We need a 6 inch oil diffusion pump for people who keep ion implanters, vacuum coaters and furnaces running. Plan on 400 a year. It's a mid-priced industrial product: cost counts, but a leak costs the customer more. We have an ordinary vacuum equipment works, with machining, sheet metal, welding, brazing and leak testing. Foundries, forges, spinners, moulders, platers, glass cutters and the usual catalogue houses are on call.

It hangs under a 6 inch ASA valve: 193 mm bore, eight 20.5 mm holes on a 241.3 mm circle, 3/4 inch bolts. The backing connection is a 1.5 inch ASA flange (four 16 mm holes on 98.4 mm), facing up, 343 mm from the pump's axis and 202 mm below the inlet face. Some customers have a KF40 line there, so include an adapter. Stay within 610 mm height and 35 kg. I want 1,400 L/s on air, working from 1e-3 down to 1e-8 Torr with up to 0.5 Torr behind it. Each machine offers 208 V single phase on a 15 A circuit, through an M20 gland, and 1.2 L/min of water at 15 to 26 °C and up to 4 bar, in hoses for 12 mm spigots. A second pair of water hoses, with 1/8 NPT male ends, is opened only at shutdown.

One half-litre bottle of silicone oil should fill it. Users must see the level while it runs and change the oil in place. They must be able to replace the heater without venting, and take the insides out for washing, because implanter residue is nasty. It should be below 50 °C within an hour of switching off. If the water fails or it boils dry, the heat must go off and stay off until someone resets it. It ships standing on its inlet, with 5 g knocks, and a careless vent can put 0.1 bar across the insides. Nothing may shift.

# The design

Heights are counted from the inlet face toward the boiler, which hangs lowest in service.

**What the brief fixes**

The 193 mm bore passes at most 293 cm² × 11.6 = 3,400 L/s of air, so 1,400 L/s means catching 41% of what enters. From 1e-3 to 0.5 Torr is a compression of 500, and from 1e-8 Torr it is 5e7. The circuit allows 3.1 kW. Every vacuum wall carries 1 bar from outside.

**Getting gas past the jets**

1. *A bulged body.* A cold cap of 104 mm diameter shades the top jet. In a straight 193 mm body it would leave 208 cm². The body therefore widens to 258 mm outside. Level with the cap's lip the free ring is about 297 cm², as much as the inlet itself.

2. *Thin sheet, not a casting.* Bulge and barrel are 2 mm 304 stainless and weigh about 4.4 kg. Cast with 5 mm walls they would weigh 10.9 kg and take the pump past 35 kg. Even a plain 2 mm cylinder as wide as the bulge and 460 mm long buckles only near 15 bar. The bulge is two identical spun halves, because a closed bulge would not come off its former.

3. *Three ring jets and a side ejector.* At 1e-3 Torr four stages share the compression at about 4.7 each; three would need 7.9 each. At 1e-8 Torr it is about 84 against 370. Vapour reaches the top jet through six 7 mm holes, the second through twelve 7 mm holes, and the ejector through a 16 mm mouth. The ejector blows into the foreline. A 4 mm pin in the boiler wall engages a slot in the jet base and aims it.

4. *A foreline that drains.* It leaves sideways, tapers from 81 to 50.8 mm and turns up to the flange. The cone's floor falls 15 mm toward the pump, so condensed oil runs home. Five staggered plates in the riser catch vapour.

**Boiling half a litre of oil**

5. *Heater outside the vacuum.* An immersed element could not be changed without venting. A 2,200 W platen (10.6 A) is pressed on the boiler plate by one M8 stud and nut through four disc springs. Their force is estimated at 2.4 kN cold, or 66 MPa in the stud.

6. *A hollow seat.* About 88 kW/m² flows through the 13 mm plate. A free disc would bow roughly 0.3 mm toward the heater, so the seat is turned 0.25 mm hollow and comes near flat when hot.

7. *Ring fins.* Five fins, 5 mm thick and 9 mm high, enlarge the wetted face. Staggered gaps lead oil inward. A central tube, ending 1.5 mm above the floor, takes vapour from the middle to the top jet.

8. *An oil seal round the jet base.* Condensate returns through a 0.8 mm gap between the base and a turned land in the boiler wall. Elsewhere the base has 1.8 mm a side, so it passes the welds. Six 8 mm holes near the floor let the oil in. Boiler vapour at an estimated 1.5 Torr lifts the outer level about 19 mm, and the oil also expands. The hot mark is therefore 25.5 mm above the cold one.

**Keeping the wall cold and the inlet clean**

9. *Wound copper tube, not a jacket.* A jacket would put water directly on the vacuum welds. Tube brazed outside keeps a second wall between them. Nearly 17 turns of 8 × 0.8 mm tube cover the body, and 6.35 mm tube goes on to the foreline. At 1.2 L/min, 2,200 W warms the water 26 K. The body winding is 12.4 m long and our bender takes 6 m of tube, so it is made in three lengths. The first turn lies 28 mm behind the flange, which leaves room for the nuts.

10. *A conducted cold cap.* The nickel-plated copper cap passes its heat through a 40 × 6 mm copper arm to a lug brazed behind three turns. It slides on a ceramic sleeve with 3 mm of room, as the stack grows about 1.2 mm (460 mm × 17e-6 × 150 K).

11. *A shutdown coil.* Boiler plate, heater, clamping plate and oil store about 5 kJ/K. Shedding 250 K in an hour takes 350 W. One turn of stainless tube, brazed on the plate round the heater, receives the second pair of hoses. Its free ends alone would bear only about 40 N, and a tugged hose could spray the live heater. A 12 × 8 mm bracket, welded to the plate's rim, therefore holds each connector: 200 N at the connector's mouth, 57 mm out, stresses it to 89 MPa, where hot 304 yields from about 110 MPa. Water shut in between their valves would burst a hose at the next start, so the coil needs a relief valve, piped to where its steam meets neither hand nor heater.

**One switch for two faults**

12. A brass bar joins the boiler plate to the last body turn. A 155 °C hand-reset cut-out sits part way along and feels about 0.4 of the plate's rise over the water. It therefore responds both to a dry, hot plate and to warm water. A 16 mm hole throttles the bar on the water side. With the plate at 280 °C and a 20 °C supply, which reaches the bar at about 44 °C, it reads about 0.4 × 280 + 0.6 × 44 = 138 °C. A dry plate sends no vapour to warm the water, so it should trip it at (155 − 12) / 0.4, or about 360 °C. If the water stops with the plate at 280 °C, it should trip once the bar's water end reaches (155 − 112) / 0.6, or about 72 °C.

13. The 78 mm high electrical box stands beside the barrel. Below the heater it would be in the way of every heater change, and upright it would bring the height to 624 mm.

**Service**

14. The jets are loose 1 mm shells, stacked and held by an M6 rod. At 0.1 bar the base's 282 cm² pulls 280 N, which is 17 MPa at the rod's cross hole. The splash baffle is spot welded under the shoulder of the jet base, as a loose one could move 0.6 mm along the axis and 0.8 mm a side. The whole stack leaves through the inlet.

15. A sight housing opens into the pump below and above the oil. Its drain sill is level with the boiler floor. All static O-rings of our own grooves are squeezed 23 to 24%.

**How the pieces are made at 400 a year**

- Bulge halves, foreline cone, jet shells and caps: spun, since formers cost little at this volume. Corners are rounded.
- Barrel, heater shield and skirt: cut flat and rolled, so each has one thickness. Barrel and shield are seam welded; the skirt's seam stays open by 0.4 mm.
- Flanges, boiler plate and boiler wall: turned, then drilled or milled. The wall is turned from tube because its land varies the thickness.
- Elbow and coils: bent, with straight ends where they enter fittings.
- Sight housing, face plate and hose brackets: milled from block.
- Lug, rods, sight necks and switch bar: sawn from stock, and drilled where they need holes.
- Electrical box: laser cut and folded.
- Bought: heater, cut-out, terminal block, O-rings, disc springs, pipe fittings, KF40 clamp and fasteners.

**Order of assembly**

1. Weld barrel to boiler wall; weld in the pin and the sight housing's necks through the open end, then the boiler plate. Hang the foreline coil in place before the foreline is welded on.
2. Slip on the barrel coil. Weld bulge halves and inlet flange together, with the inlet coil slipped on before the flange, add the bulge coil, and weld this group to the barrel.
3. Add the hose brackets, shutdown coil, heater shield and skirt stand-offs.
4. Braze after the last weld, leak test, and paint the outside.
5. Fit glass, plugs, heater, skirt, switch, wiring and covers.
6. Through the inlet, fit rod, jet base with its splash baffle, stages, plug, top cap and cold cap.
7. Fit the foreline baffle, adapter and clamp. Fill only when upright.

**Check against the brief**

- Inlet, backing flange, KF40, water ends, M20 entry: met, with 193 mm bore and eight 20.5 mm holes on 241.3 mm; four 16 mm holes on 98.4 mm, facing up, 343 mm out and 202 mm down; a KF40 adapter; 12 mm spigots and 1/8 NPT female ends; a 20.5 mm gland hole.
- Height: met, 546 mm of 610.
- Mass: about 31 kg by adding piece volumes (body and boiler 13, foreline 4, water 2.5, heater end 6, stack and cold cap 4, the rest 1.5); to be weighed.
- Speed, pressure range and 0.5 Torr backing: to be tested.
- 15 A circuit: met, 10.6 A.
- Water: 26 K rise at 1.2 L/min, so up to 52 °C at the outlet; 4 bar to be proved by test.
- Oil: about 500 cc at the cold mark, met. It changes in place, but about 15 cc stays in the weld gutter unless the pump is tipped.
- Visible level and heater change under vacuum: met; the 70 mm window spans both marks, and the heater slides off a stud outside the vacuum.
- Washing: the insides come out, met, as the 189.4 mm jet base passes the 191 mm land and 193 mm bore. But the pump must come off its valve, and the space behind the splash baffle is harder to wash. That stays open: if a washing trial leaves residue there, the baffle must be made removable.
- 50 °C in an hour: to be tested.
- Cut-out: trip points are estimates, to be confirmed on the first pump. With a 26 °C supply the water at the bar may reach 50 °C and the switch about 142 °C, so one set at 147 °C could trip needlessly. At 155 °C it has 13 K in hand, and with a 15 °C supply a dry plate trips it at (155 − 9) / 0.4, or 365 °C.
- 0.1 bar vent: it puts 17 MPa on the rod, where hot 304 yields from about 110 MPa, but preload comes on top. That the rod holds isn't shown until the jet plug's tightening torque is worked out; the flat shoulders of the 1 mm shells are to be tested. A much harder burst could dent them.
- 5 g, inverted: about 150 N on the rod, less than the vent; the whole pump is to be tested. "Nothing may shift" is missed: the foreline baffle can move about 0.3 mm along its axis and 0.4 mm across. It needs a springy carrier, which the flange bolted over it presses down.
- Cost: not costed.

Other weak spots: the cold cap should run near 80 °C, which is unconfirmed: its heat load and the arm's drop must be worked out, then measured. The hexagons of the shutdown coil's connectors must be held when connecting. Their brackets also lead the plate's heat to the hoses, whose ends are to be measured hot. The box runs near 110 °C, so the supply needs wire rated for 200 °C. That burns the hand at the reset button and ruins common cable: box and terminal block must move to the cooled barrel, leaving the cut-out on the bar with its live tabs covered and an insulated button.

Three needs are still missed, and the model that follows doesn't have them. For the relief valve I have to work out a setting above the 4 bar supply, a place cool enough for it and the run of its drain. For the box it is the mount on the barrel, the wiring from there to the cut-out, and the cut-out's cover and button. For the foreline baffle it is the shape and force of a carrier that has only about 4 mm of seat at each end. Relief valve, box and cut-out hold up the release; the foreline baffle must be done before the first pump ships.

design.py (build123d, millimetres) builds the pieces and their assembly, and ends with product, the parts list, where each made piece names the folder of its shop programs. Its other words: bodies: what moves as one, the first standing still; joins: how the copies of a body hold; joints: a tree, each at 0 in the pose drawn; after: joints that move first; order: each copy with the way it comes from, and how far; show: about six seconds of the product at work; comes_out: pulls right out; along: threaded on before the wire is fixed; yearly: how many are made in a year; spec: the ratings, loads, sizes and flows of such a product; harnesses: wires and cables with their ends, holds and runs, cut to length. Part 1 of 2:

FILE: design.py
"""Water-cooled 6 inch oil diffusion pump, standing upside down on its inlet flange."""
from collections import namedtuple
from math import acos, atan2, ceil, cos, degrees, hypot, pi, radians, sin, sqrt, tan

from build123d import *


PLAY = 0.1  # in braze sockets and between machined faces
WELD_PLAY = 0.35  # on the diameter, where spun, cut or drawn pieces are welded in

# Inlet flange: 6 inch ASA, O-ring 267. Grooves are mean diameter, width, depth
INLET_D, INLET_T, INLET_PCD, INLET_HOLE, INLET_HOLES = 279.4, 19, 241.3, 20.5, 8
INLET_SOCKET = 9
INLET_RING, INLET_GROOVE = (209.1, 3.53), (213.2, 4.6, 2.7)

# Body
BODY_R, BULGE_R, WALL = 98.5, 129, 2
BORE_R = BODY_R - WALL
BULGE_NECK, BULGE_CONE, BULGE_RIM, BULGE_BLEND = 24, 78, 26, 20  # the neck leaves room to turn the flange's 3/4 inch nuts
BULGE_H = BULGE_NECK + BULGE_CONE + BULGE_RIM
BULGE = [(BORE_R, 0), (BORE_R, BULGE_NECK), (BULGE_R - WALL, BULGE_H - BULGE_RIM), (BULGE_R - WALL, BULGE_H)]
BULGE_SLOPE = atan2(BULGE_R - BODY_R, BULGE_CONE)
BULGE_Z = INLET_T - INLET_SOCKET
BARREL_Z = BULGE_Z + 2 * BULGE_H
BOILER_Z, BAND_H, BAND_R = 414, 20, 99.2
GUIDE_R, GUIDE_LEAD, GUIDE_END = 95.5, 12, 40  # a turned land that centres the jet base, which passes the welds with 1.8 a side

# Boiler plate: ring fins with staggered gaps. The wall stands on its rim, and is welded from inside in the open gutter
FLOOR_Z, PLATE_T, REBATE, GUTTER_R, GUTTER_DEPTH = 472, 13, 1, 92, 4
FIN_H, FIN_T, FIN_LEAD, CHANNEL_W = 9, 5, 3, 10
CHANNEL_RADII = [12 + (CHANNEL_W + FIN_T) * k for k in range(5)]
FIN_R = CHANNEL_RADII[-1] + CHANNEL_W / 2 + FIN_T
RETURN_SLOTS, RETURN_DEPTH, RETURN_AZ, RETURN_R, RETURN_RUN = 3, 3, 30, 82, 20  # they lead the oil under the splash baffle
FIN_GAPS = [(r + (CHANNEL_W + FIN_T) / 2, RETURN_AZ + k % 2 * 180 / RETURN_SLOTS) for k, r in enumerate(CHANNEL_RADII[:-1])]
GUTTER_Z, SEAT_Z = FLOOR_Z + GUTTER_DEPTH, FLOOR_Z + PLATE_T
RIM_Z = GUTTER_Z + REBATE
BOILER_H = RIM_Z - BOILER_Z
PLATE = [(FIN_R - FIN_LEAD, -FIN_H), (FIN_R, FIN_LEAD - FIN_H), (FIN_R, 0), (GUTTER_R - GUTTER_DEPTH, 0), (GUTTER_R, GUTTER_DEPTH),
         (BORE_R - PLAY, GUTTER_DEPTH), (BORE_R - PLAY, RIM_Z - FLOOR_Z), (BODY_R, RIM_Z - FLOOR_Z)]
SEAT_HOLLOW = 0.25  # the heat that flows through the plate bows it by as much, onto the heater
PIN_D, PIN_L, PIN_H, PIN_SLOT, PIN_MOUTH = 4, 6, 8, 5, 15
STUD_D, STUD_L, STUD_FOOT = 8, 60, 9
ROD_D, SCREWED_IN, TAP_DEPTH, DRILL_DEPTH, ROD_LEAD = 6, 9, 11, 13.5, 1

# Jet stack: the inside of each spun shell as (radius, depth), from its centre hole to its lip
JET_T, CAP_T = 1, 2
CHIMNEY_D, CHIMNEY_WALL, CHIMNEY_GAP = 50.8, 1.2, 1.5  # it feeds the top jet; the ring of space round it feeds the second
SPLASH_BAFFLE = [(45, 0), (FIN_R + 0.8, 0), (FIN_R + 0.8, 36.4)]  # the outer fin's chamfer leads it home
JET_BASE = [(36, 0), (50, 0), (50, 31), (71, 48), (71, 84), (78, 105), (78, 216), (93.7, 216), (93.7, 258)]
THIRD_STAGE = [((CHIMNEY_D + WELD_PLAY) / 2, 0), (33, 0), (33, 18), (39, 24), (39, 87), (51.35, 87), (51.35, 94), (83, 149)]
SECOND_STAGE = [(15.5, 0), (19, 0), (19, 58), (24, 76), (34.35, 76), (34.35, 82), (51, 116)]
LOWER_SHIELD = [(THIRD_STAGE[3][0] + JET_T + WELD_PLAY / 2, 0), (45, 0), (80, 66)]
UPPER_SHIELD = [(SECOND_STAGE[1][0] + JET_T + WELD_PLAY / 2, 0), (25, 0), (56, 62)]
TOP_CAP = [(3.1, 0), (24, 0), (35, 22)]
SLEEVE_D, SLEEVE_L, CAP_HOLE = 10, 8, 10.6
COLD_CAP = [(CAP_HOLE / 2, 0), (38, 0), (50, 58)]
EJECTOR = [(8, 0), (20, 0), (28, 36), (28, 48)]
EJECTOR_X, EJECTOR_HOLE = 32, 2 * (EJECTOR[-1][0] + JET_T) + WELD_PLAY
BASE_PORTS, THIRD_PORTS = (12, 14, JET_BASE[1][0], 19), (12, 7, THIRD_STAGE[1][0], 12)  # count, diameter, radius, depth
OIL_PORTS = (6, 8, JET_BASE[-1][0], JET_BASE[-1][1] - 6)  # deep under the oil; one faces the drain
BASE_Z = GUTTER_Z - JET_BASE[-1][1]
THIRD_Z = BASE_Z - JET_T - THIRD_STAGE[4][1]
SECOND_Z = THIRD_Z - JET_T - SECOND_STAGE[3][1]
LOWER_SHIELD_Z, UPPER_SHIELD_Z = THIRD_Z + 59, SECOND_Z + 41
CHIMNEY_L = FLOOR_Z - CHIMNEY_GAP - THIRD_Z + JET_T  # welded flush in the third stage, it ends under the oil
JET_PLUG_R, JET_PLUG_H, JET_PLUG_BOSS, JET_PLUG_SPIGOT = 27, 13, 6, 4
JET_PLUG_PORTS = (6, 7, 10.2)  # count, diameter, pitch radius; they also take a pin spanner
JET_PLUG_RELIEF = (6.6, 14)  # it leaves a short thread, which does not gall
JET_PLUG = [(6, -JET_PLUG_H - JET_PLUG_BOSS), (6, -JET_PLUG_H), (JET_PLUG_R - 2, -JET_PLUG_H), (JET_PLUG_R, -10), (JET_PLUG_R, -5),
            (20, 0), (SECOND_STAGE[0][0] - PLAY, 0), (SECOND_STAGE[0][0] - PLAY, JET_PLUG_SPIGOT)]
TOP_CAP_Z = SECOND_Z - JET_T - JET_PLUG_H - JET_PLUG_BOSS
COUPLING_L, GROWTH_GAP = 18, 3  # the hot stack grows by 1.2, and its ceramic sleeve slides in the cold cap
COLD_CAP_Z = TOP_CAP_Z - JET_T - COUPLING_L - GROWTH_GAP
SLEEVE_Z = COLD_CAP_Z + GROWTH_GAP - SLEEVE_L
ROD_Z, ROD_THREAD = TOP_CAP_Z - 9, 40
ROD_L = FLOOR_Z - FIN_H + SCREWED_IN - ROD_Z
ROD_HOLE, ROD_TOMMY, ROD_VENT = 2, 46, 14  # a pin in one cross hole tightens the rod; the other vents the boiler's blind hole
LUG_W, LUG_H, LUG_SHIFT = 15, 50, -7  # brazed over its whole face, behind three turns of the water coil
LUG_X, LUG_Z, VENT_D = BORE_R + 1, 88, 1.5
LUG_L = (LUG_Z - BULGE_Z - BULGE_NECK) * tan(BULGE_SLOPE) - 1.3
ARM_W, ARM_T, ARM_BEND = 40, 6, 8  # it carries all of the cold cap's heat to the lug
ARM_EYE, ARM_HOLE, ARM_SLOT, ARM_Z = 14, 6.6, 4, COLD_CAP_Z - CAP_T
ARM = [(-14, 0), (LUG_X - 50, 0), (LUG_X - ARM_T, 47), (LUG_X - ARM_T, LUG_Z - ARM_Z + 12)]

# Foreline: 1.5 inch ASA flange, O-ring 332
FORE_Z, FORE_X, FORE_D, ELBOW_R, ELBOW_LEG = 365, -343, 50.8, 73, 2
CONE_X = FORE_X + ELBOW_R + ELBOW_LEG
CONE_R, CONE_L = 40.5, 126
CONE = [(FORE_D / 2 - WALL, 0), (CONE_R - WALL, CONE_L - 2), (CONE_R - WALL, CONE_L)]
STUB_X = CONE_X + CONE_L  # a parallel stub lies under the coil
FLANGE_Z, FLANGE_D, FLANGE_T, FLANGE_PCD, FLANGE_HOLE, FLANGE_HOLES = 202, 127, 16, 98.4, 16, 4
FLANGE_SOCKET = 8
FORE_RING, FORE_GROOVE = (59.7, 5.33), (66, 6.8, 4.1)
RISER_Z = FLANGE_Z + FLANGE_T - FLANGE_SOCKET
CARRIER_L, CARRIER_W, CARRIER_PLAY, CARRIER_SEAT, BAFFLE_T = 55, 12, 0.4, 1.8, 1.5
BAFFLE_D, BAFFLE_LAP, BAFFLE_PITCH, BAFFLES, BAFFLE_ROD_D, BAFFLE_ROD_L = 45, 6, 15, 5, 5, 90

# Adapter to KF40, with its ring clamp
ADAPTER_T, ADAPTER_TUBE, ADAPTER_WALL = 14, 38.1, 1.5
ADAPTER_Z, ADAPTER_BORE = FLANGE_Z - ADAPTER_T, ADAPTER_TUBE - 2 * ADAPTER_WALL
KF_D, KF_RIM, KF_RECESS, KF_RECESS_H, KF_TAPER, KF_WEB, KF_HUB, KF_L = 55, 3, 41.2, 2.5, tan(radians(15)), 3.9, 42, 16
CLAMP_Z, CLAMP_AZ, CLAMP_D, CLAMP_BORE, CLAMP_T, CLAMP_LUG = 97, 18, 72, 47, 16, 12.5
CLAMP_HINGE, CLAMP_EYE = (-39, 0), (44, 6.5)
KF_Z = CLAMP_Z + KF_WEB / 2
ADAPTER_TUBE_Z = KF_Z + KF_L - FLANGE_SOCKET
ADAPTER_TUBE_L = ADAPTER_Z + FLANGE_SOCKET - ADAPTER_TUBE_Z

# Water: 8 mm (5/16) and 1/4 inch tube; the 1/8 NPT ports are drawn without their taper
COIL_D, PIPE_D, PIPE_WALL, PIPE_BEND, BRAZE_GAP = 8, 6.35, 0.8, 13, 0.12
COIL_Z, COIL_AZ, COIL_PITCH, COIL_BEND = 51.5, 297, 17.5, 24  # the first turn lies 28 behind the flange, clear of nuts and bolt ends
COIL_TURNS, COIL_STEP, COIL_LEAD, REDUCER_AZ = 17, 6, 16, 277
COIL_SWEEP = 360 * COIL_TURNS + REDUCER_AZ - COIL_LEAD - COIL_AZ
COIL_DIPS, DIP_HALF = {14: 7, 15: 15.5, 16: 24}, 60  # the last turns duck under the foreline
COIL_SPLITS = (5.5 * 360, 12.5 * 360)  # two couplings at the back join its 12.4 m, as the bender takes 6 m of tube at most
CONE_COIL_X, CONE_PITCH, CONE_TURNS = -109, 10.5, 3
RISER_COIL_Z, RISER_PITCH, RISER_TURNS, RISER_TAIL_R = 294.5, 16.5, 3, 22.7
CROSSOVER_Y = 34
COUPLER_D, COUPLER_L = 9.6, 14
TEE_D, TEE_HALF, TEE_BRANCH, TUBE_IN = 13.6, 14, 18, 6
NPT_D, NPT_PITCH, NPT_L, NPT_IN = 10.29, 0.941, 8, 6
QUICK_Z, QUICK_HOOP = SEAT_Z + PIPE_D / 2 + PLAY, 93.6  # brazed on the boiler plate itself, round the heater
QUICK_AZ, QUICK_R, CONNECTOR_L = 15.5, 132, 23.5  # the free ends bear only 40 N: hold the hexagon when connecting
BRACKET_W, SADDLE_L, CONNECTOR_NECK = 12, 8, 4.3  # a bracket under each connector takes the tug of its hose
HOSE_REACH, HOSE_H, HOSE_SQUARE = 13, 16, 13

# Sight glass: O-ring 226 laid in an oblong groove; plugs 9/16-18 with O-ring 113
FRONT = 270
SIGHT_R, SIGHT_Z, SIGHT_W, SIGHT_H, SIGHT_T = 140.5, 439, 39, 94, 25
FACE_T, FACE_CORNER, FACE_BEVEL, WINDOW_W, WINDOW_RUN = 12.5, 2, 0.5, 10.5, 59.5
SIGHT_SCREWS = [(x, y) for x in (-15.5, 15.5) for y in (-38, 0, 38)]
MARKS, MARK_SPAN, MARK_W, MARK_DEPTH = (13.5, -12), 23, 1, 0.3  # full cold, full hot
SIGHT_SLOT, SIGHT_GROOVE, SIGHT_CORD = 8, (17, 4.6, 2.4), 3.53
GLASS_W, GLASS_T, GASKET_T, POCKET_W = 23, 8, 1, 23.8
GLASS_GAP = 0.3  # the face plate seats on the housing; the glass floats between O-ring and gasket, clear of the steel
POCKET_DEPTH = GLASS_GAP + GLASS_T + GASKET_T
NECK_D, NECK_HOLE, NECK_WALL, NECK_SOCKET = 16, 16.25, 2, 2
NECK_PORT = NECK_D - 2 * NECK_WALL
NECK_ZS = (FLOOR_Z - NECK_PORT / 2, 404)  # the drain's sill is level with the boiler's floor
NECK_L = SIGHT_R - SIGHT_T + NECK_SOCKET - BORE_R
PLUG_AF, PLUG_H, PLUG_D, PLUG_PITCH, PLUG_CORE, PLUG_L = 22, 9, 14.29, 1.411, 12.9, 11
PLUG_RELIEF, PLUG_SEAT, PLUG_RING, PLUG_TAP = (12.4, 3), (19.4, 2), (13.9, 2.62), 13.5
FILL_D, FILL_L = 24, 30

# Heater and skirt
SKIRT_R, SKIRT_T, SKIRT_Z, SKIRT_H, SKIRT_SEAM = 114, 1.5, 483, 63, 0.2
NOTCH_AZ, NOTCH_H, NOTCH_R = 19.5, 16, 2
STANDOFF_D, STANDOFF_Z, STANDOFF_AZS, SKIRT_HOLE = 10, 504, (4, 94, 184), 6.5
STANDOFF_L = SKIRT_R - SKIRT_T - BODY_R - PLAY
SHIELD_T, SHIELD_H, SHIELD_NOTCH, SHIELD_NOTCH_AZ = 1.5, 25, (24, 8), 19.5  # a ring round the heater that carries the skirt
HEATER_D, HEATER_T, PRESSER_T, STUD_HOLE = 178, 14, 10, 9
DISC_D, DISC_BORE, DISC_T, DISC_FREE, DISC_FITTED = 20, 8.2, 1, 1.55, 1.15  # two nested pairs press with 2.4 kN cold, 1.4 hot
POSTS, POST_H, POST_HOLE, HEATER_EARTH = [(40, -16), (40, 16)], 18, 16, (46, 0)
INSULATOR_T, INSULATOR_BORE, INSULATOR_NOTCH = 25, 24.5, (26, 56)
COVER_D, COVER_T, COVER_WASHER_T = 213, 1.5, 0.8
PRESSER_Z = SEAT_Z + HEATER_T
INSULATOR_Z = PRESSER_Z + PRESSER_T
COVER_Z = INSULATOR_Z + INSULATOR_T
BUSH_Z, BUSH_AZ, BUSH_AF, BUSH_D, BUSH_PITCH, CONDUIT_HOLE = 521, 226, 25, 21.3, 1.814, 22  # 1/2 inch conduit

# Switch bar and electrical box; places on them are (across, up) from the middle of the box
BAR_AZ, BAR_R, BAR_W, BAR_T, BAR_ENDS = 225, 113.1, 28, 6.35, (-72, 103)
BAR_SPARE_HOLES = [(0, 46), (0, 71)]
FOOT_T = SEAT_Z - RIM_Z  # as wide as the bar, and brazed on the boiler plate's rim
CHOKE_D, CHOKE_Y = 16, -44  # a hole that throttles the heat on its way from the switch to the water
BOX_Z, BOX_W, BOX_H, BOX_DEEP, BOX_T, BOX_GAP = 398, 66, 78, 31, 1, 0.2
BOX_SCREWS, RESET_HOLE, LEAD_HOLE, LEAD_X, LEAD_Z = [(0, -20), (0, 20)], 16, 14, -8.5, 14.5
SUPPLY_HOLE, SUPPLY_Y, SUPPLY_Z = 20.5, 23.5, BOX_DEEP / 2  # for an M20 gland, with room for its lock nut of 24 across flats
SPRING_D, SPRING_WIRE, SPRING_L, SPRING_FREE = 8, 0.8, 6, 10
SWITCH_SCREWS, SWITCH_TABS = [(0, -12), (0, 12)], [(-10, -5, 11), (10, -5, 11)]
BLOCK_SCREWS, TERMINALS, BLOCK_H = [(-8, -29), (-1, -29)], [(9, -29), (22, -29)], 11
EARTH_TERMINALS = [(-9.5, -17), (9.5, -17)]  # heater, supply; like the block, on the water's side of the switch
BACK_SCREW, BACK_PLAY, BACK_LIP, BACK_WINDOW, BACK_SLOT = (8, 30), 0.5, 18, 17.5, (47, 10)
BOND_Y, BOND_Z, CLINCH_HOLE = 28, 11, 5.4  # a screw in its far side fixes and earths the box
CLIP_Y, CLIP_BORE, CLIP_W, CLIP_T, CLIP_ARM, PILLAR_D, PILLAR_H = 31, 9.8, 9, 1.6, 11, 4.2, 8
PILLAR = (LEAD_X - CLIP_ARM, CLIP_Y)
BAR_THREADS = {3: [*BAR_SPARE_HOLES, *SWITCH_SCREWS, *BLOCK_SCREWS, BACK_SCREW], 4: EARTH_TERMINALS, 5: BOX_SCREWS}
BAR_NOTCH = (BAR_W + 2, BOX_Z + BAR_ENDS[1] + 1 - SKIRT_Z)
RING_LUG_T, LOCK_WASHER_T, M3_CLEAR, M4_CLEAR, M5_CLEAR = 1, 0.5, 3.4, 4.5, 5.5

X, Y, Z = Vector(1, 0, 0), Vector(0, 1, 0), Vector(0, 0, 1)
ON = (Align.CENTER, Align.CENTER, Align.MIN)


def facing(azimuth, r, z):
    """A plane that faces away from the pump's axis, with y upward."""
    out = X.rotate(Axis.Z, azimuth)
    return Plane(out * r + Z * z, Z.cross(out), out)


def turned(*outline):
    with BuildPart() as p:
        with BuildSketch(Plane.XZ):
            with BuildLine():
                Polyline(*outline, close=True)
            make_face()
        revolve()
    return p.part


def strip(line, thickness, radius):
    """The section of a sheet that lies to the right of a line with rounded corners."""
    with BuildSketch() as s:
        with BuildLine():
            FilletPolyline(*line, radius=radius)
            offset(amount=thickness, side=Side.RIGHT)
        make_face()
    return s.sketch


def spun(inside, thickness=JET_T, radius=None):
    with BuildPart() as p:
        with BuildSketch(Plane.XZ):
            add(strip(inside, thickness, radius or 3 * thickness))
        revolve()
    return p.part


def ring(outside, bore, height):
    with BuildPart() as p:
        Cylinder(outside / 2, height, align=ON)
        Hole(bore / 2)
    return p.part


def hexagon(flats, height, bore=0):
    """A hexagon whose upper corners are chamfered at 30 degrees."""
    with BuildPart() as p:
        with BuildSketch():
            RegularPolygon(flats / 2, 6, major_radius=False)
        extrude(amount=height)
        r = flats / 2 - 0.2
        add(turned((r, height), (r + 3, height), (r + 3, height - 3 * tan(radians(30)))), mode=Mode.SUBTRACT)
        if bore:
            Hole(bore / 2)
    return p.part


def flange(d, thickness, bore, socket_d, socket, circle, hole, holes, groove=None):
    """A bolted flange with its sealing face on z = 0 and a pipe socket behind."""
    with BuildPart() as p:
        Cylinder(d / 2, thickness, align=ON)
        chamfer(p.edges().filter_by(GeomType.CIRCLE), 0.8)
        with Locations((0, 0, thickness)):
            CounterBoreHole(bore / 2, socket_d / 2, socket)
        with PolarLocations(circle / 2, holes, 180 / holes):
            Hole(hole / 2)
        if groove:
            mean, width, depth = groove
            add(ring(mean + width, mean - width, depth), mode=Mode.SUBTRACT)
    return p.part


# A tube's route is its first point, runs of bends with a straight between them, and its last point
Bend = namedtuple("Bend", "start heading toward radius angle pitch")


def pose(bend, share=1):
    """Point, heading and the way to the centre, part way through a bend."""
    start, heading, toward, radius, angle, pitch = bend
    s, c = sin(radians(angle * share)), cos(radians(angle * share))
    rise = heading.cross(toward) * (pitch * angle * share / 360)
    return start + (heading * s + toward * (1 - c)) * radius + rise, heading * c + toward * s, toward * c - heading * s


def corner(before, at, after, radius=PIPE_BEND):
    heading, onward = (at - before).normalized(), (after - at).normalized()
    angle, toward = heading.get_angle(onward), (onward - heading * heading.dot(onward)).normalized()
    return Bend(at - heading * radius * tan(radians(angle / 2)), heading, toward, radius, angle, 0)


def round_body(azimuth, r, z):
    at = facing(azimuth, r, z)
    return at.origin, at.x_dir, -at.z_dir


def winding(run):
    """Pairs of tangent arcs along a run of pitched bends, level at both ends."""
    steps = [(b, (k + 1) / ceil(b.angle / 90)) for b in run for k in range(ceil(b.angle / 90))]
    steps.insert(0, (run[0], 6 / run[0].angle))
    steps.insert(-1, (run[-1], 1 - min(6 / run[-1].angle, 0.5)))
    slopes = [b.pitch / (2 * pi * b.radius) for b, _ in steps]
    a, way_a = run[0][:2]
    for step, slope in zip(steps, [(s + t) / 2 for s, t in zip(slopes, slopes[1:])] + [0]):
        b, heading, toward = pose(*step)
        way_b = (heading + heading.cross(toward) * slope).normalized()
        chord, along = (b - a).length, (b - a).dot(way_a + way_b)
        leg = chord**2 / (along + sqrt(along**2 + 2 * (1 - way_a.dot(way_b)) * chord**2))
        joint = (a + b + (way_a - way_b) * leg) / 2
        first = Edge.make_tangent_arc(a, way_a, joint)
        yield from (first, Edge.make_tangent_arc(joint, first % 1, b))
        a, way_a = b, way_b


def tube(route, d, wall):
    at, *runs, end = route
    edges = []
    for run in runs:
        if (run[0].start - at).length > 0.01:
            edges.append(Edge.make_line(at, run[0].start))
        at = pose(run[-1])[0]
        edges += winding(run) if run[0].pitch else [Edge.make_tangent_arc(run[0].start, run[0].heading, at)]
    if (end - at).length > 0.01:
        edges.append(Edge.make_line(at, end))
    path = Wire(edges)
    mouths = [Plane(path @ k, z_dir=path % k) * Face(Wire.make_circle(d / 2), [Wire.make_circle(d / 2 - wall)]) for k in (0, 1)]
    return Solid(Shell(mouths + [face for rim in mouths[0].wires() for face in Shell.sweep(rim, path).faces()]))


def coil_radius(z, d=COIL_D):
    """How far from the axis a tube lies on the body, at a height."""
    lift = d / 2 + BRAZE_GAP
    past_rim = abs(z - BULGE_Z - BULGE_H) - BULGE_RIM - (WALL + lift) * tan(BULGE_SLOPE / 2)
    return max(BULGE_R - max(past_rim, 0) * tan(BULGE_SLOPE), BODY_R) + lift


def coil_height(angle):
    off_foreline = min(abs((COIL_AZ + angle) % 360 - 180) / DIP_HALF, 1)
    return COIL_Z + COIL_PITCH * angle / 360 - COIL_DIPS.get(angle // 360, 0) * cos(radians(90 * off_foreline)) ** 2


def coupler_planes():
    """The two couplings and the reducer lie on the wall, along x."""
    places = [*[(COIL_AZ + angle, coil_height(angle)) for angle in COIL_SPLITS], (REDUCER_AZ, coil_height(COIL_SWEEP))]
    return [facing(azimuth, coil_radius(z, COUPLER_D), z) for azimuth, z in places]


def socketed(run, inlet, outlet):
    """The route of a winding, with straight ends that lead into two fittings."""
    end, heading, _ = pose(run[-1])
    onto, off = Axis(*run[0][:2]).intersect(inlet), Axis(end, heading).intersect(outlet)
    first, last = inlet.from_local_coords((COUPLER_L / 2 - TUBE_IN, 0)), outlet.from_local_coords((TUBE_IN - COUPLER_L / 2, 0))
    return first, [corner(first, onto, run[0].start, COIL_BEND)], run, [corner(end, off, last, COIL_BEND)], last


def body_routes():
    """Three lengths in quarter turns, which slip over the body from its ends and are drawn tight for brazing."""
    start, heading, toward = round_body(COIL_AZ, coil_radius(COIL_Z), COIL_Z)
    at, runs = (start + heading * COIL_PITCH * tan(BULGE_SLOPE) / 8, heading, toward), [[]]
    short = 90 - COIL_LEAD, COIL_PITCH * 90 / (90 - COIL_LEAD)
    for quarter in range(ceil(COIL_SWEEP / 90)):
        radius = sum(coil_radius(COIL_Z + (quarter + k) * COIL_PITCH / 4) for k in (-0.5, 1.5)) / 2
        step = COIL_STEP if quarter // 4 in COIL_DIPS and quarter % 4 > 1 else 90
        for angle in range(90 * quarter, min(90 * quarter + 90, COIL_SWEEP), step):
            bend = Bend(*at, radius, step, (coil_height(angle + step) - coil_height(angle)) * 360 / step)
            if angle in COIL_SPLITS:
                runs.append([Bend(*pose(Bend(*at, radius, COIL_LEAD, 0)), radius, *short)])
            else:
                runs[-1].append(Bend(*at, radius, *short) if angle + step in COIL_SPLITS else bend)
            at = pose(bend)
    tee_socket = Plane((TEE_HALF - COUPLER_L / 2, -coil_radius(COIL_Z, TEE_D), COIL_Z), X, -Y)
    ends = [tee_socket, *coupler_planes()]
    return [socketed(*length) for length in zip(runs, ends, ends[1:])]


def foreline_route():
    """From the reducer under the sight glass round the barrel and the stub, across to the riser and down round it."""
    lift = PIPE_D / 2 + BRAZE_GAP
    body_r, cone_r, riser_r, reducer = BODY_R + lift, CONE_R + lift, FORE_D / 2 + lift, coupler_planes()[-1]
    first = reducer.from_local_coords((COUPLER_L / 2 - TUBE_IN, 0))
    body = Bend(*round_body(REDUCER_AZ + COIL_LEAD + 2, body_r, first.Z), body_r, 188, COIL_PITCH)
    lead = corner(first, Axis(*body[:2]).intersect(reducer), body.start)
    leave, heading, _ = pose(body)
    knee = leave + heading * ((CONE_COIL_X - leave.X) / heading.X)
    onto = degrees(atan2(knee.Z - FORE_Z, knee.Y) + acos(cone_r / hypot(knee.Y, knee.Z - FORE_Z)))
    out = Y.rotate(Axis.X, onto)
    cone = Bend(Vector(CONE_COIL_X, 0, FORE_Z) + out * cone_r, X.cross(out), -out, cone_r, 360 * CONE_TURNS + 270 - onto, -CONE_PITCH)
    riser = Bend(Vector(FORE_X + riser_r, 0, RISER_COIL_Z), -Y, -X, riser_r, 360 * RISER_TURNS, RISER_PITCH)
    tail = Bend(pose(riser)[0] - Y * 10, -Y, -X, RISER_TAIL_R, 90, RISER_PITCH)
    a, b = pose(cone)[0] + Y * CROSSOVER_Y, riser.start + Y * CROSSOVER_Y
    return (first, [lead], [body], [corner(leave, knee, cone.start)], [cone], [corner(pose(cone)[0], a, b)],
            [corner(a, b, riser.start)], [riser], [tail], pose(tail)[0] - X * TUBE_IN)


def quick_route():
    """One turn on the boiler plate, with both ends turned outward beside the sight glass."""
    r, lead = QUICK_HOOP, 13
    hoop = Bend(*round_body(FRONT + QUICK_AZ + lead, r, 0), r, 360 - 2 * (QUICK_AZ + lead), 0)
    a, b, start, end = (facing(FRONT + side * QUICK_AZ, reach, 0).origin for reach in (r / cos(radians(lead)), QUICK_R + TUBE_IN) for side in (1, -1))
    return start, [corner(start, a, hoop.start)], [hoop], [corner(pose(hoop)[0], b, end)], end


def elbow_route():
    start, end = Z * (RISER_Z - FORE_Z), X * (ELBOW_R + ELBOW_LEG)
    return start, [corner(start, Vector(), end, ELBOW_R)], end


# Body and foreline

def make_inlet_flange():
    return flange(INLET_D, INLET_T, 2 * BORE_R, 2 * BODY_R + WELD_PLAY, INLET_SOCKET, INLET_PCD, INLET_HOLE, INLET_HOLES, INLET_GROOVE)


def make_bulge_half():
    return spun(BULGE, WALL, BULGE_BLEND)


def make_barrel():
    with BuildPart() as p:
        add(ring(2 * BODY_R, 2 * BORE_R, BOILER_Z - BARREL_Z))
        with Locations(facing(180, BODY_R, FORE_Z - BARREL_Z)):
            Hole(CONE_R - WALL, 15)
        with Locations(facing(FRONT, BODY_R, NECK_ZS[1] - BARREL_Z)):
            Hole(NECK_HOLE / 2, 5)
    return p.part


def make_boiler_wall():
    with BuildPart() as p:
        add(turned((BORE_R, 0), (BAND_R, 0), (BAND_R, BAND_H - 1), (BODY_R, BAND_H + 1), (BODY_R, BOILER_H),
                   (BORE_R, BOILER_H), (BORE_R, GUIDE_END + 2), (GUIDE_R, GUIDE_END), (GUIDE_R, GUIDE_LEAD)))
        with Locations(facing(FRONT, BODY_R, NECK_ZS[0] - BOILER_Z)):
            Hole(NECK_HOLE / 2, 5)
        with Locations(facing(0, BODY_R, GUTTER_Z - PIN_H - BOILER_Z)):
            Hole((PIN_D + PLAY) / 2, 5)
    return p.part


def make_boiler_plate():
    seat, hollow = (HEATER_D / 2, PLATE_T), (0, PLATE_T - SEAT_HOLLOW)
    with BuildPart() as p:
        with BuildSketch(Plane.XZ):
            with BuildLine():
                Polyline(hollow, (0, -FIN_H), *PLATE, (BODY_R, PLATE_T), seat)
                TangentArc(hollow, seat, tangent=(1, 0))
            make_face()
        revolve()
        with BuildSketch():
            for r in reversed(CHANNEL_RADII):
                Circle(r + CHANNEL_W / 2)
                Circle(r - CHANNEL_W / 2, mode=Mode.SUBTRACT)
            for r, azimuth in FIN_GAPS:
                with PolarLocations(r, RETURN_SLOTS, azimuth):
                    Rectangle(CHANNEL_W + FIN_T, CHANNEL_W)
        extrude(amount=-FIN_H, mode=Mode.SUBTRACT)
        with BuildSketch(Plane.XY.offset(RETURN_DEPTH)):
            with PolarLocations(RETURN_R, RETURN_SLOTS, RETURN_AZ):
                SlotCenterToCenter(RETURN_RUN, CHANNEL_W)
        extrude(amount=-FIN_H - RETURN_DEPTH, mode=Mode.SUBTRACT)
        with Locations(Plane.YX.offset(FIN_H)):
            CounterSinkHole(ROD_D / 2, ROD_D / 2 + ROD_LEAD, TAP_DEPTH, 90)
            Hole(5 / 2, DRILL_DEPTH)
    return p.part


def make_cold_cap_lug():
    with BuildPart() as p:
        with Locations((0, LUG_SHIFT)):
            Box(LUG_W, LUG_H, 2 * LUG_L, align=ON)
        split(bisect_by=Plane((0, 0, LUG_L), z_dir=(0, sin(BULGE_SLOPE), -cos(BULGE_SLOPE))))
        Hole(6 / 2, TAP_DEPTH + 1)
        Hole(5 / 2, DRILL_DEPTH + 1)
    return p.part


def make_foreline_cone():
    with BuildPart() as p:
        add(spun(CONE, WALL, BULGE_BLEND))
        split(bisect_by=Plane.XY)
    return p.part


def make_foreline_stub():
    with BuildPart() as p:
        add(ring(2 * CONE_R, 2 * (CONE_R - WALL), -STUB_X))
        with Locations((0, 0, -STUB_X)):
            Cylinder(BODY_R, 3 * CONE_R, rotation=(0, 90, 0), mode=Mode.SUBTRACT)
    return p.part


def make_foreline_elbow():
    return tube(elbow_route(), FORE_D, WALL)


def make_foreline_flange():
    with BuildPart() as p:
        add(flange(FLANGE_D, FLANGE_T, FORE_D - 2 * WALL, FORE_D + WELD_PLAY, FLANGE_SOCKET, FLANGE_PCD, FLANGE_HOLE, FLANGE_HOLES, FORE_GROOVE))
        with BuildSketch():
            SlotOverall(CARRIER_L + CARRIER_PLAY, CARRIER_W + CARRIER_PLAY)
        extrude(amount=CARRIER_SEAT, mode=Mode.SUBTRACT)
    return p.part


def make_adapter_flange():
    return flange(FLANGE_D, ADAPTER_T, ADAPTER_BORE, ADAPTER_TUBE + PLAY, FLANGE_SOCKET, FLANGE_PCD, FLANGE_HOLE, FLANGE_HOLES)


def make_adapter_tube():
    return ring(ADAPTER_TUBE, ADAPTER_BORE, ADAPTER_TUBE_L)


def make_kf_flange():
    bore, socket, hub = ADAPTER_BORE / 2, (ADAPTER_TUBE + PLAY) / 2, KF_HUB / 2
    return turned((bore, KF_RECESS_H), (KF_RECESS / 2, KF_RECESS_H), (KF_RECESS / 2, 0), (KF_D / 2, 0), (KF_D / 2, KF_RIM),
                  (hub, KF_RIM + (KF_D / 2 - hub) * KF_TAPER), (hub, KF_L), (socket, KF_L),
                  (socket, KF_L - FLANGE_SOCKET), (bore, KF_L - FLANGE_SOCKET))


def make_baffle_carrier():
    with BuildPart() as p:
        with BuildSketch():
            SlotOverall(CARRIER_L, CARRIER_W)
        extrude(amount=BAFFLE_T)
        Hole((BAFFLE_ROD_D + WELD_PLAY) / 2)
    return p.part


def make_baffle_plate():
    with BuildPart() as p:
        add(ring(BAFFLE_D, BAFFLE_ROD_D + WELD_PLAY, BAFFLE_T))
        split(bisect_by=Plane.ZX.offset(-BAFFLE_LAP))
    return p.part


def make_baffle_rod():
    return pin(BAFFLE_ROD_D, BAFFLE_ROD_L)


# Cooling

def make_inlet_coil():
    return tube(body_routes()[0], COIL_D, PIPE_WALL)


def make_bulge_coil():
    return tube(body_routes()[1], COIL_D, PIPE_WALL)


def make_barrel_coil():
    return tube(body_routes()[2], COIL_D, PIPE_WALL)


def make_foreline_coil():
    return tube(foreline_route(), PIPE_D, PIPE_WALL)


def make_quick_cool_coil():
    return tube(quick_route(), PIPE_D, PIPE_WALL)


def make_hose_bracket():
    """From the boiler plate's rim out to a saddle for a water connector's neck, with x counted from the pump's axis."""
    height = QUICK_Z - RIM_Z
    with BuildPart() as p:
        with BuildSketch():
            with Locations((BODY_R - 1, 0)):
                Rectangle(QUICK_R + SADDLE_L - BODY_R + 1, BRACKET_W, align=(Align.MIN, Align.CENTER))
            Circle(BODY_R + PLAY / 2, mode=Mode.SUBTRACT)
        extrude(amount=FOOT_T)
        with Locations((QUICK_R, 0)):
            Box(SADDLE_L, BRACKET_W, height, align=(Align.MIN, Align.CENTER, Align.MIN))
        with Locations(Plane((QUICK_R - 1, 0, height), z_dir=X)):
            Cylinder(CONNECTOR_NECK + PLAY / 2, SADDLE_L + 2, align=ON, mode=Mode.SUBTRACT)
    return p.part


# Jet stack and cold cap

def port_places(ports):
    count, _, radius, depth = ports
    return [facing(360 * (k + 0.5) / count, radius + JET_T, depth) for k in range(count)]


def ported(inside, *rings):
    """A jet shell with rings of holes for vapour or oil."""
    with BuildPart() as p:
        add(spun(inside))
        for ports in rings:
            with Locations(*port_places(ports)):
                Hole(ports[1] / 2, 3)
    return p.part


def make_jet_base():
    with BuildPart() as p:
        add(ported(JET_BASE, BASE_PORTS, OIL_PORTS))
        with Locations(facing(180, JET_BASE[5][0], FORE_Z - BASE_Z)):
            Hole(EJECTOR_HOLE / 2, 10)
        with BuildSketch(facing(0, *JET_BASE[-1])):
            SlotCenterToCenter(2 * PIN_H + 2, PIN_SLOT, rotation=90)
            RegularPolygon(PIN_MOUTH / 2, 4)
        extrude(amount=2 * JET_T, both=True, mode=Mode.SUBTRACT)
    return p.part


def make_third_stage():
    return ported(THIRD_STAGE, THIRD_PORTS)


def make_second_stage():
    return spun(SECOND_STAGE)


def make_ejector():
    return spun(EJECTOR)


def make_lower_drip_shield():
    return spun(LOWER_SHIELD)


def make_upper_drip_shield():
    return spun(UPPER_SHIELD)


def make_splash_baffle():
    return spun(SPLASH_BAFFLE)


def make_top_cap():
    return spun(TOP_CAP)


def make_cold_cap():
    return spun(COLD_CAP, CAP_T)


def make_fractionating_tube():
    return ring(CHIMNEY_D, CHIMNEY_D - 2 * CHIMNEY_WALL, CHIMNEY_L)


def make_tie_rod():
    with BuildPart() as p:
        add(pin(ROD_D, ROD_L, 0.7))
        with Locations((0, 0, ROD_L)):
            Hole(VENT_D / 2, ROD_VENT)
        with Locations(*[facing(0, 0, z) for z in (ROD_TOMMY, ROD_L - ROD_VENT)]):
            Hole(ROD_HOLE / 2)
    return p.part


def make_jet_plug():
    count, d, radius = JET_PLUG_PORTS
    with BuildPart() as p:
        add(turned((ROD_D / 2, JET_PLUG[0][1]), *JET_PLUG, (ROD_D / 2, JET_PLUG_SPIGOT)))
        with PolarLocations(radius, count):
            Hole(d / 2)
        with Locations((0, 0, JET_PLUG_SPIGOT)):
            Hole(JET_PLUG_RELIEF[0] / 2, JET_PLUG_RELIEF[1])
    return p.part


def make_cold_cap_arm():
    with BuildPart() as p:
        with BuildSketch(Plane.XZ):
            add(strip(ARM, ARM_T, ARM_BEND))
        extrude(amount=ARM_W / 2, both=True)
        Hole(ARM_EYE / 2)
        with BuildSketch(facing(0, LUG_X, LUG_Z - ARM_Z)):
            SlotCenterToCenter(ARM_SLOT, ARM_HOLE, rotation=90)
        extrude(amount=-ARM_T, mode=Mode.SUBTRACT)
    return p.part


# Sight glass

def oblong(width, height, opening=0):
    with BuildPart() as p:
        with BuildSketch():
            SlotCenterToCenter(WINDOW_RUN, width, rotation=90)
            if opening:
                SlotCenterToCenter(WINDOW_RUN, opening, rotation=90, mode=Mode.SUBTRACT)
        extrude(amount=height)
    return p.part


def make_sight_housing():
    mean, width, depth = SIGHT_GROOVE
    drain, fill = (Plane((0, side * SIGHT_H / 2, -SIGHT_T / 2), z_dir=Y) for side in (1, -1))
    with BuildPart() as p:
        with BuildSketch():
            Rectangle(SIGHT_W, SIGHT_H)
        extrude(amount=-SIGHT_T)
        with Locations(drain):
            Hole(PLUG_CORE / 2)
            Hole(PLUG_D / 2, PLUG_TAP)
        with Locations(drain, fill):
            Hole(PLUG_SEAT[0] / 2, PLUG_SEAT[1])
        add(oblong(SIGHT_SLOT, -SIGHT_T / 2), mode=Mode.SUBTRACT)
        add(oblong(mean + width, -depth, mean - width), mode=Mode.SUBTRACT)
        with Locations(*SIGHT_SCREWS):
            Hole(4 / 2, TAP_DEPTH)
            Hole(3.3 / 2, DRILL_DEPTH)
        with BuildSketch(Plane.XY.offset(-SIGHT_T)):
            with Locations(*[(0, z - SIGHT_Z) for z in NECK_ZS]):
                Circle(NECK_PORT / 2)
        extrude(amount=SIGHT_T / 2, mode=Mode.SUBTRACT)
        with Locations(*[(0, z - SIGHT_Z, -SIGHT_T) for z in NECK_ZS]):
            Hole(NECK_HOLE / 2, NECK_SOCKET)
    return p.part


def make_sight_neck():
    return ring(NECK_D, NECK_PORT, NECK_L)


def make_fill_neck():
    seat, depth = PLUG_SEAT[0] / 2, PLUG_SEAT[1]
    with BuildPart() as p:
        add(turned((0, -depth), (seat - PLAY / 2, -depth), (seat - PLAY / 2, 0), (FILL_D / 2, 0), (FILL_D / 2, FILL_L), (0, FILL_L)))
        with Locations((0, 0, FILL_L)):
            CounterBoreHole(PLUG_CORE / 2, seat, depth)
            Hole(PLUG_D / 2, PLUG_TAP)
    return p.part


def make_plug():
    neck, relief, r = PLUG_RELIEF[0] / 2, PLUG_RELIEF[1], PLUG_D / 2
    with BuildPart() as p:
        add(hexagon(PLUG_AF, PLUG_H))
        add(turned((0, 0), (neck, 0), (neck, -relief), (r, -relief), (r, 1 - PLUG_L), (r - 1, -PLUG_L), (0, -PLUG_L)))
    return p.part


def make_face_plate():
    with BuildPart() as p:
        with BuildSketch():
            RectangleRounded(SIGHT_W, SIGHT_H, FACE_CORNER)
        extrude(amount=FACE_T)
        add([oblong(POCKET_W, POCKET_DEPTH), oblong(WINDOW_W, FACE_T)], mode=Mode.SUBTRACT)
        chamfer(p.edges().group_by(Axis.Z)[-1], FACE_BEVEL)
        with Locations(*SIGHT_SCREWS):
            Hole(4.5 / 2)
        with BuildSketch(Plane.XY.offset(FACE_T)):
            with Locations(*[(0, y) for y in MARKS]):
                SlotCenterToCenter(MARK_SPAN, MARK_W)
        extrude(amount=-MARK_DEPTH, mode=Mode.SUBTRACT)
    return p.part


def make_sight_glass():
    return oblong(GLASS_W, GLASS_T)


def make_glass_gasket():
    return oblong(POCKET_W - 0.3, GASKET_T, WINDOW_W + 1)


# Heater clamp, skirt and electrical box

def make_clamping_plate():
    with BuildPart() as p:
        add(ring(HEATER_D, STUD_HOLE, PRESSER_T))
        with Locations(*POSTS):
            Hole(POST_HOLE / 2)
        with Locations(HEATER_EARTH):
            Hole(4 / 2)
    return p.part


def make_insulator():
    start, width = INSULATOR_NOTCH
    with BuildPart() as p:
        add(ring(HEATER_D, INSULATOR_BORE, INSULATOR_T))
        with Locations((start + HEATER_D / 2, 0)):
            Box(HEATER_D, width, INSULATOR_T, align=ON, mode=Mode.SUBTRACT)
    return p.part


def make_cover_plate():
    return ring(COVER_D, STUD_HOLE, COVER_T)


def make_heater_shield():
    width, height = SHIELD_NOTCH
    with BuildPart() as p:
        add(ring(2 * BODY_R, 2 * (BODY_R - SHIELD_T), SHIELD_H))
        with BuildSketch(*[facing(FRONT + side * SHIELD_NOTCH_AZ, BODY_R, 0) for side in (1, -1)]):
            RectangleRounded(width, 2 * height, NOTCH_R)
        extrude(amount=5, both=True, mode=Mode.SUBTRACT)
    return p.part


def make_skirt():
    end = NOTCH_AZ - degrees(5 / SKIRT_R)
    notches = [(FRONT - end, 10, NOTCH_H), (FRONT + end, 10, NOTCH_H), (BAR_AZ, *BAR_NOTCH)]
    with BuildPart() as p:
        with BuildSketch(Plane.XZ.rotated((0, 0, FRONT + SKIRT_SEAM / 2))), Locations((SKIRT_R - SKIRT_T, 0)):
            Rectangle(SKIRT_T, SKIRT_H, align=Align.MIN)
        revolve(revolution_arc=360 - SKIRT_SEAM)
        with BuildSketch(Plane.XZ.rotated((0, 0, FRONT - end))), Locations((SKIRT_R, 0)):
            Rectangle(10, 2 * NOTCH_H)
        revolve(revolution_arc=2 * end, mode=Mode.SUBTRACT)
        for azimuth, width, height in notches:
            with BuildSketch(facing(azimuth, SKIRT_R, 0)):
                RectangleRounded(width, 2 * height, NOTCH_R)
            extrude(amount=5, both=True, mode=Mode.SUBTRACT)
        with Locations(facing(BUSH_AZ, SKIRT_R, BUSH_Z - SKIRT_Z)):
            Hole(CONDUIT_HOLE / 2, 5)
        with Locations(*[facing(azimuth, SKIRT_R, STANDOFF_Z - SKIRT_Z) for azimuth in STANDOFF_AZS]):
            Hole(SKIRT_HOLE / 2, 5)
    return p.part


def make_skirt_standoff():
    return ring(STANDOFF_D, 5, STANDOFF_L)


def make_bar_foot():
    with BuildPart() as p:
        with BuildSketch():
            Rectangle(BAR_W, BAR_W, align=(Align.MAX, Align.CENTER))
            with Locations((BAR_T - BAR_R, 0)):
                Circle(BODY_R + PLAY / 2, mode=Mode.SUBTRACT)
        extrude(amount=FOOT_T)
    return p.part


def make_switch_bar():
    """It bridges boiler plate and water coil, so the switch on it feels a lack of either oil or water.
    The switch takes 0.4 of the plate's rise over the water: 138 C while pumping, and 155 C with a dry plate near 360 C."""
    with BuildPart() as p:
        with BuildSketch(), Locations((0, sum(BAR_ENDS) / 2)):
            Rectangle(BAR_W, BAR_ENDS[1] - BAR_ENDS[0])
        extrude(amount=-BAR_T)
        for thread, places in BAR_THREADS.items():
            with Locations(*places):
                Hole(thread / 2)
        with Locations((0, CHOKE_Y)):
            Hole(CHOKE_D / 2)
    return p.part


def make_electrical_box():
    """The cover: a front and three sides, which lift off past the heater's leads."""
    x, y, bend = BOX_W / 2, BOX_H / 2, 2 * BOX_T
    with BuildPart() as p:
        with BuildSketch(Plane.XZ.offset(-y)):
            add(strip([(-x, 0), (-x, BOX_DEEP), (x, BOX_DEEP), (x, 0)], BOX_T, bend))
        extrude(amount=BOX_H - bend)
        with BuildSketch(Plane.YZ):
            add(strip([(-y, 0), (-y, BOX_DEEP), (y, BOX_DEEP)], BOX_T, bend))
        extrude(amount=x - bend, both=True)
        with GridLocations(BOX_W - BOX_T, 0, 2, 1):
            Box(BOX_T, BOX_H - 2 * (BOX_T + BOX_GAP), BOX_DEEP - bend, align=ON)
        with Locations((0, BOX_T / 2 - y)):
            Box(BOX_W - 2 * (BOX_T + BOX_GAP), BOX_T, BOX_DEEP - bend, align=ON)
        Hole(RESET_HOLE / 2)
        with Locations(*BOX_SCREWS):
            Hole(M5_CLEAR / 2)
        with Locations(Plane((x, SUPPLY_Y, SUPPLY_Z), z_dir=X)):
            Hole(SUPPLY_HOLE / 2, 2)
        with Locations(BOND):
            Hole(M5_CLEAR / 2, 2)
    return p.part


def make_box_back():
    """It stays on the bar, with the end wall through which the heater's leads leave; the switch lies on the bar through its window."""
    x, y, bend = BOX_W / 2 - BOX_T, BOX_H / 2, 2 * BOX_T
    with BuildPart() as p:
        with BuildSketch(Plane.XZ.offset(bend - y)):
            add(strip([(x - BACK_PLAY, 0), (-x, 0), (-x, BACK_LIP)], BOX_T, bend))
        extrude(amount=BOX_H - bend - BOX_T - BACK_PLAY)
        with BuildSketch(Plane.YZ.offset(bend - x)):
            add(strip([(y, BOX_DEEP - BOX_T), (y, 0), (0, 0)], BOX_T, bend))
        extrude(amount=2 * x - bend - BACK_PLAY)
        with Locations((0, y - BOX_T / 2, bend)):
            Box(2 * (x - BACK_PLAY), BOX_T, BOX_DEEP - BOX_T - bend, align=ON)
        fillet(p.edges().filter_by(Axis.Y).group_by(Axis.Z)[-1], BOX_T)
        with BuildSketch():
            add(back_openings())
        extrude(amount=BOX_T, mode=Mode.SUBTRACT)
        with Locations(Plane((LEAD_X, y, LEAD_Z), z_dir=Y)):
            Hole(LEAD_HOLE / 2, 2)
        with Locations(BOND):
            Hole(CLINCH_HOLE / 2, 3)
    return p.part


def back_openings():
    with BuildSketch() as s:
        Circle(BACK_WINDOW / 2)
        SlotOverall(*BACK_SLOT, rotation=90)
        for places, d in (([*BLOCK_SCREWS, BACK_SCREW], M3_CLEAR), (EARTH_TERMINALS, M4_CLEAR), ([PILLAR], PILLAR_D)):
            with Locations(*places):
                Circle(d / 2)
    return s.sketch


def make_box_spring():
    return ring(SPRING_D, SPRING_D - 2 * SPRING_WIRE, SPRING_L)


# Bought parts

def pin(d, length, edge=0):
    with BuildPart() as p:
        Cylinder(d / 2, length, align=ON)
        if edge:
            chamfer(p.edges().filter_by(GeomType.CIRCLE), edge)
    return p.part


def stud(d, length):
    return turned((0, 0), (d / 2, 0), (d / 2, 0.5 - length), (d / 2 - 0.5, -length), (0, -length))


def screw(d, length, head_d, head_h, crown, key=0):
    with BuildPart() as p:
        Cylinder(head_d / 2, head_h, align=ON)
        fillet(p.edges().sort_by(Axis.Z)[-1], crown)
        with BuildSketch(Plane.XY.offset(head_h)):
            if key:
                RegularPolygon(key / 2, 6, major_radius=False)
            else:
                Rectangle(d, d / 5)
                Rectangle(d / 5, d)
        extrude(amount=-0.55 * head_h, mode=Mode.SUBTRACT)
        add(stud(d, length))
    return p.part


def bolt(d, length, flats, head_h):
    with BuildPart() as p:
        add([hexagon(flats, head_h), stud(d, length)])
    return p.part


def vented(fixing):
    """A screw for a blind hole in vacuum."""
    with BuildPart() as p:
        add(fixing)
        Hole(VENT_D / 2)
    return p.part


def o_ring(bore, cord):
    with BuildPart() as p:
        Torus((bore + cord) / 2, cord / 2)
    return p.part


def make_glass_o_ring():
    """It hugs the groove's inner wall, toward which the air presses it."""
    with BuildPart() as p:
        with BuildSketch(mode=Mode.PRIVATE) as groove:
            SlotCenterToCenter(WINDOW_RUN, SIGHT_GROOVE[0] - SIGHT_GROOVE[1] + SIGHT_CORD, rotation=90)
        path = groove.wire()
        with BuildSketch(Plane(path @ 0, z_dir=path % 0)):
            Circle(SIGHT_CORD / 2)
        sweep(path=path)
    return p.part


def make_water_tee(pipe):
    """A braze socket toward +x, a cleaning port toward -x and the water port toward +z."""
    with BuildPart() as p:
        with Locations(Plane.YZ):
            Cylinder(TEE_D / 2, 2 * TEE_HALF)
        with Locations(Plane.YZ.offset(TEE_HALF - 2), Plane.YZ.offset(2 - TEE_HALF)):
            Cylinder(TEE_D / 2 + 0.5, 4)
        add(hexagon(13, TEE_BRANCH))
        with Locations(Plane.YZ):
            Hole(pipe / 2 - PIPE_WALL)
        with Locations(Plane.YZ.offset(TEE_HALF)):
            Hole(pipe / 2 + PLAY, TUBE_IN)
        with Locations(Plane.YZ.offset(-TEE_HALF), Plane.XY.offset(TEE_BRANCH)):
            Hole(NPT_D / 2, NPT_L)
        Cylinder(3.5, TEE_BRANCH, align=ON, mode=Mode.SUBTRACT)
    return p.part


def make_tee_plug():
    with BuildPart() as p:
        add([Pos(0, 0, -NPT_IN) * pin(NPT_D, NPT_IN + 1), Pos(0, 0, 1) * hexagon(11, 4)])
    return p.part


def make_hose_elbow():
    with BuildPart() as p:
        with Locations((0, 0, HOSE_REACH)):
            Box(HOSE_SQUARE, HOSE_SQUARE, HOSE_SQUARE + 2)
        fillet(p.edges().filter_by(Axis.Y), 2)
        with Locations((0, 0, -NPT_IN)):
            Cylinder(NPT_D / 2, NPT_IN + HOSE_REACH, align=ON)
        with Locations(Plane((0, 0, HOSE_REACH), z_dir=Y)):
            Cylinder(6, HOSE_H, align=ON)
            Cylinder(4.5, HOSE_H, align=ON, mode=Mode.SUBTRACT)
        Hole(3, HOSE_REACH)
    return p.part

def make_coupler(pipe):
    """A braze fitting from the main coil to a pipe."""
    half, large, small, stop = COUPLER_L / 2, (COIL_D + PLAY) / 2, (pipe + PLAY) / 2, pipe / 2 - PIPE_WALL
    return turned((COUPLER_D / 2, -half), (COUPLER_D / 2, half), (small, half), (small, half - TUBE_IN), (stop, half - TUBE_IN),
                  (stop, TUBE_IN - half), (large, TUBE_IN - half), (large, -half))


def make_water_connector():
    with BuildPart() as p:
        add(turned((0, 0), (CONNECTOR_NECK, 0), (CONNECTOR_NECK, 9), (7, 9.5), (7, 16), (0, 16)))
        add(Pos(0, 0, 16) * hexagon(14.3, CONNECTOR_L - 16))
        Hole(PIPE_D / 2 - PIPE_WALL)
        Hole((PIPE_D + PLAY) / 2, TUBE_IN)
        with Locations((0, 0, CONNECTOR_L)):
            Hole(NPT_D / 2, NPT_L)
    return p.part


def make_heater():
    with BuildPart() as p:
        add(ring(HEATER_D, STUD_HOLE, HEATER_T))
        Hole(STUD_D / 2 + 3, 4)  # clears the stud's weld
        with Locations(*[(*at, HEATER_T) for at in POSTS]):
            Cylinder(7.5, POST_H, align=ON)
            Cylinder(2, POST_H + 7, align=ON)
    return p.part


def make_disc_spring():
    """As fitted, with its inner edge on z = 0."""
    return turned((DISC_BORE / 2, 0), (DISC_D / 2, DISC_FITTED - DISC_T), (DISC_D / 2, DISC_FITTED), (DISC_BORE / 2, DISC_T))


def make_bushing():
    with BuildPart() as p:
        add(bolt(BUSH_D, 9, BUSH_AF, 3))
        Hole(8)
        fillet(p.edges().filter_by(GeomType.CIRCLE).group_by(SortBy.RADIUS)[0], 1)
    return p.part


def make_thermal_switch():
    with BuildPart() as p:
        with BuildSketch():
            SlotOverall(31, 9, rotation=90)
        extrude(amount=1)
        add(turned((0, 0), (8, 0), (8, 14), (4, 14), (4, 24), (2, 24), (2, 28), (0, 28)))
        with Locations(*SWITCH_TABS):
            Box(6.3, 8, 0.8)
        with Locations(*SWITCH_SCREWS):
            Hole(M3_CLEAR / 2)
    return p.part


def make_terminal_block():
    (left, y), (right, _) = TERMINALS
    with BuildPart() as p:
        with Locations(((left + right) / 2, y)):
            Box(23, 12, BLOCK_H, align=ON)
            Box(2, 12, BLOCK_H + 8, align=ON)
        with Locations(*TERMINALS):
            Cylinder(2, BLOCK_H + 8, align=ON)
        with Locations((left - 13, y)):
            Box(16, 12, 4, align=ON)
        with Locations(*BLOCK_SCREWS):
            Hole(M3_CLEAR / 2)
    return p.part


def make_cable_clip():
    r = LEAD_Z - PILLAR_H
    with BuildPart() as p:
        with BuildSketch(Plane.XZ):
            with Locations((-CLIP_W / 2, 0)):
                Rectangle(CLIP_ARM + CLIP_W / 2, CLIP_T, align=Align.MIN)
            with Locations((CLIP_ARM, r)):
                Circle(r)
                Circle(CLIP_BORE / 2, mode=Mode.SUBTRACT)
        extrude(amount=CLIP_W / 2, both=True)
        Hole(M3_CLEAR / 2)
    return p.part
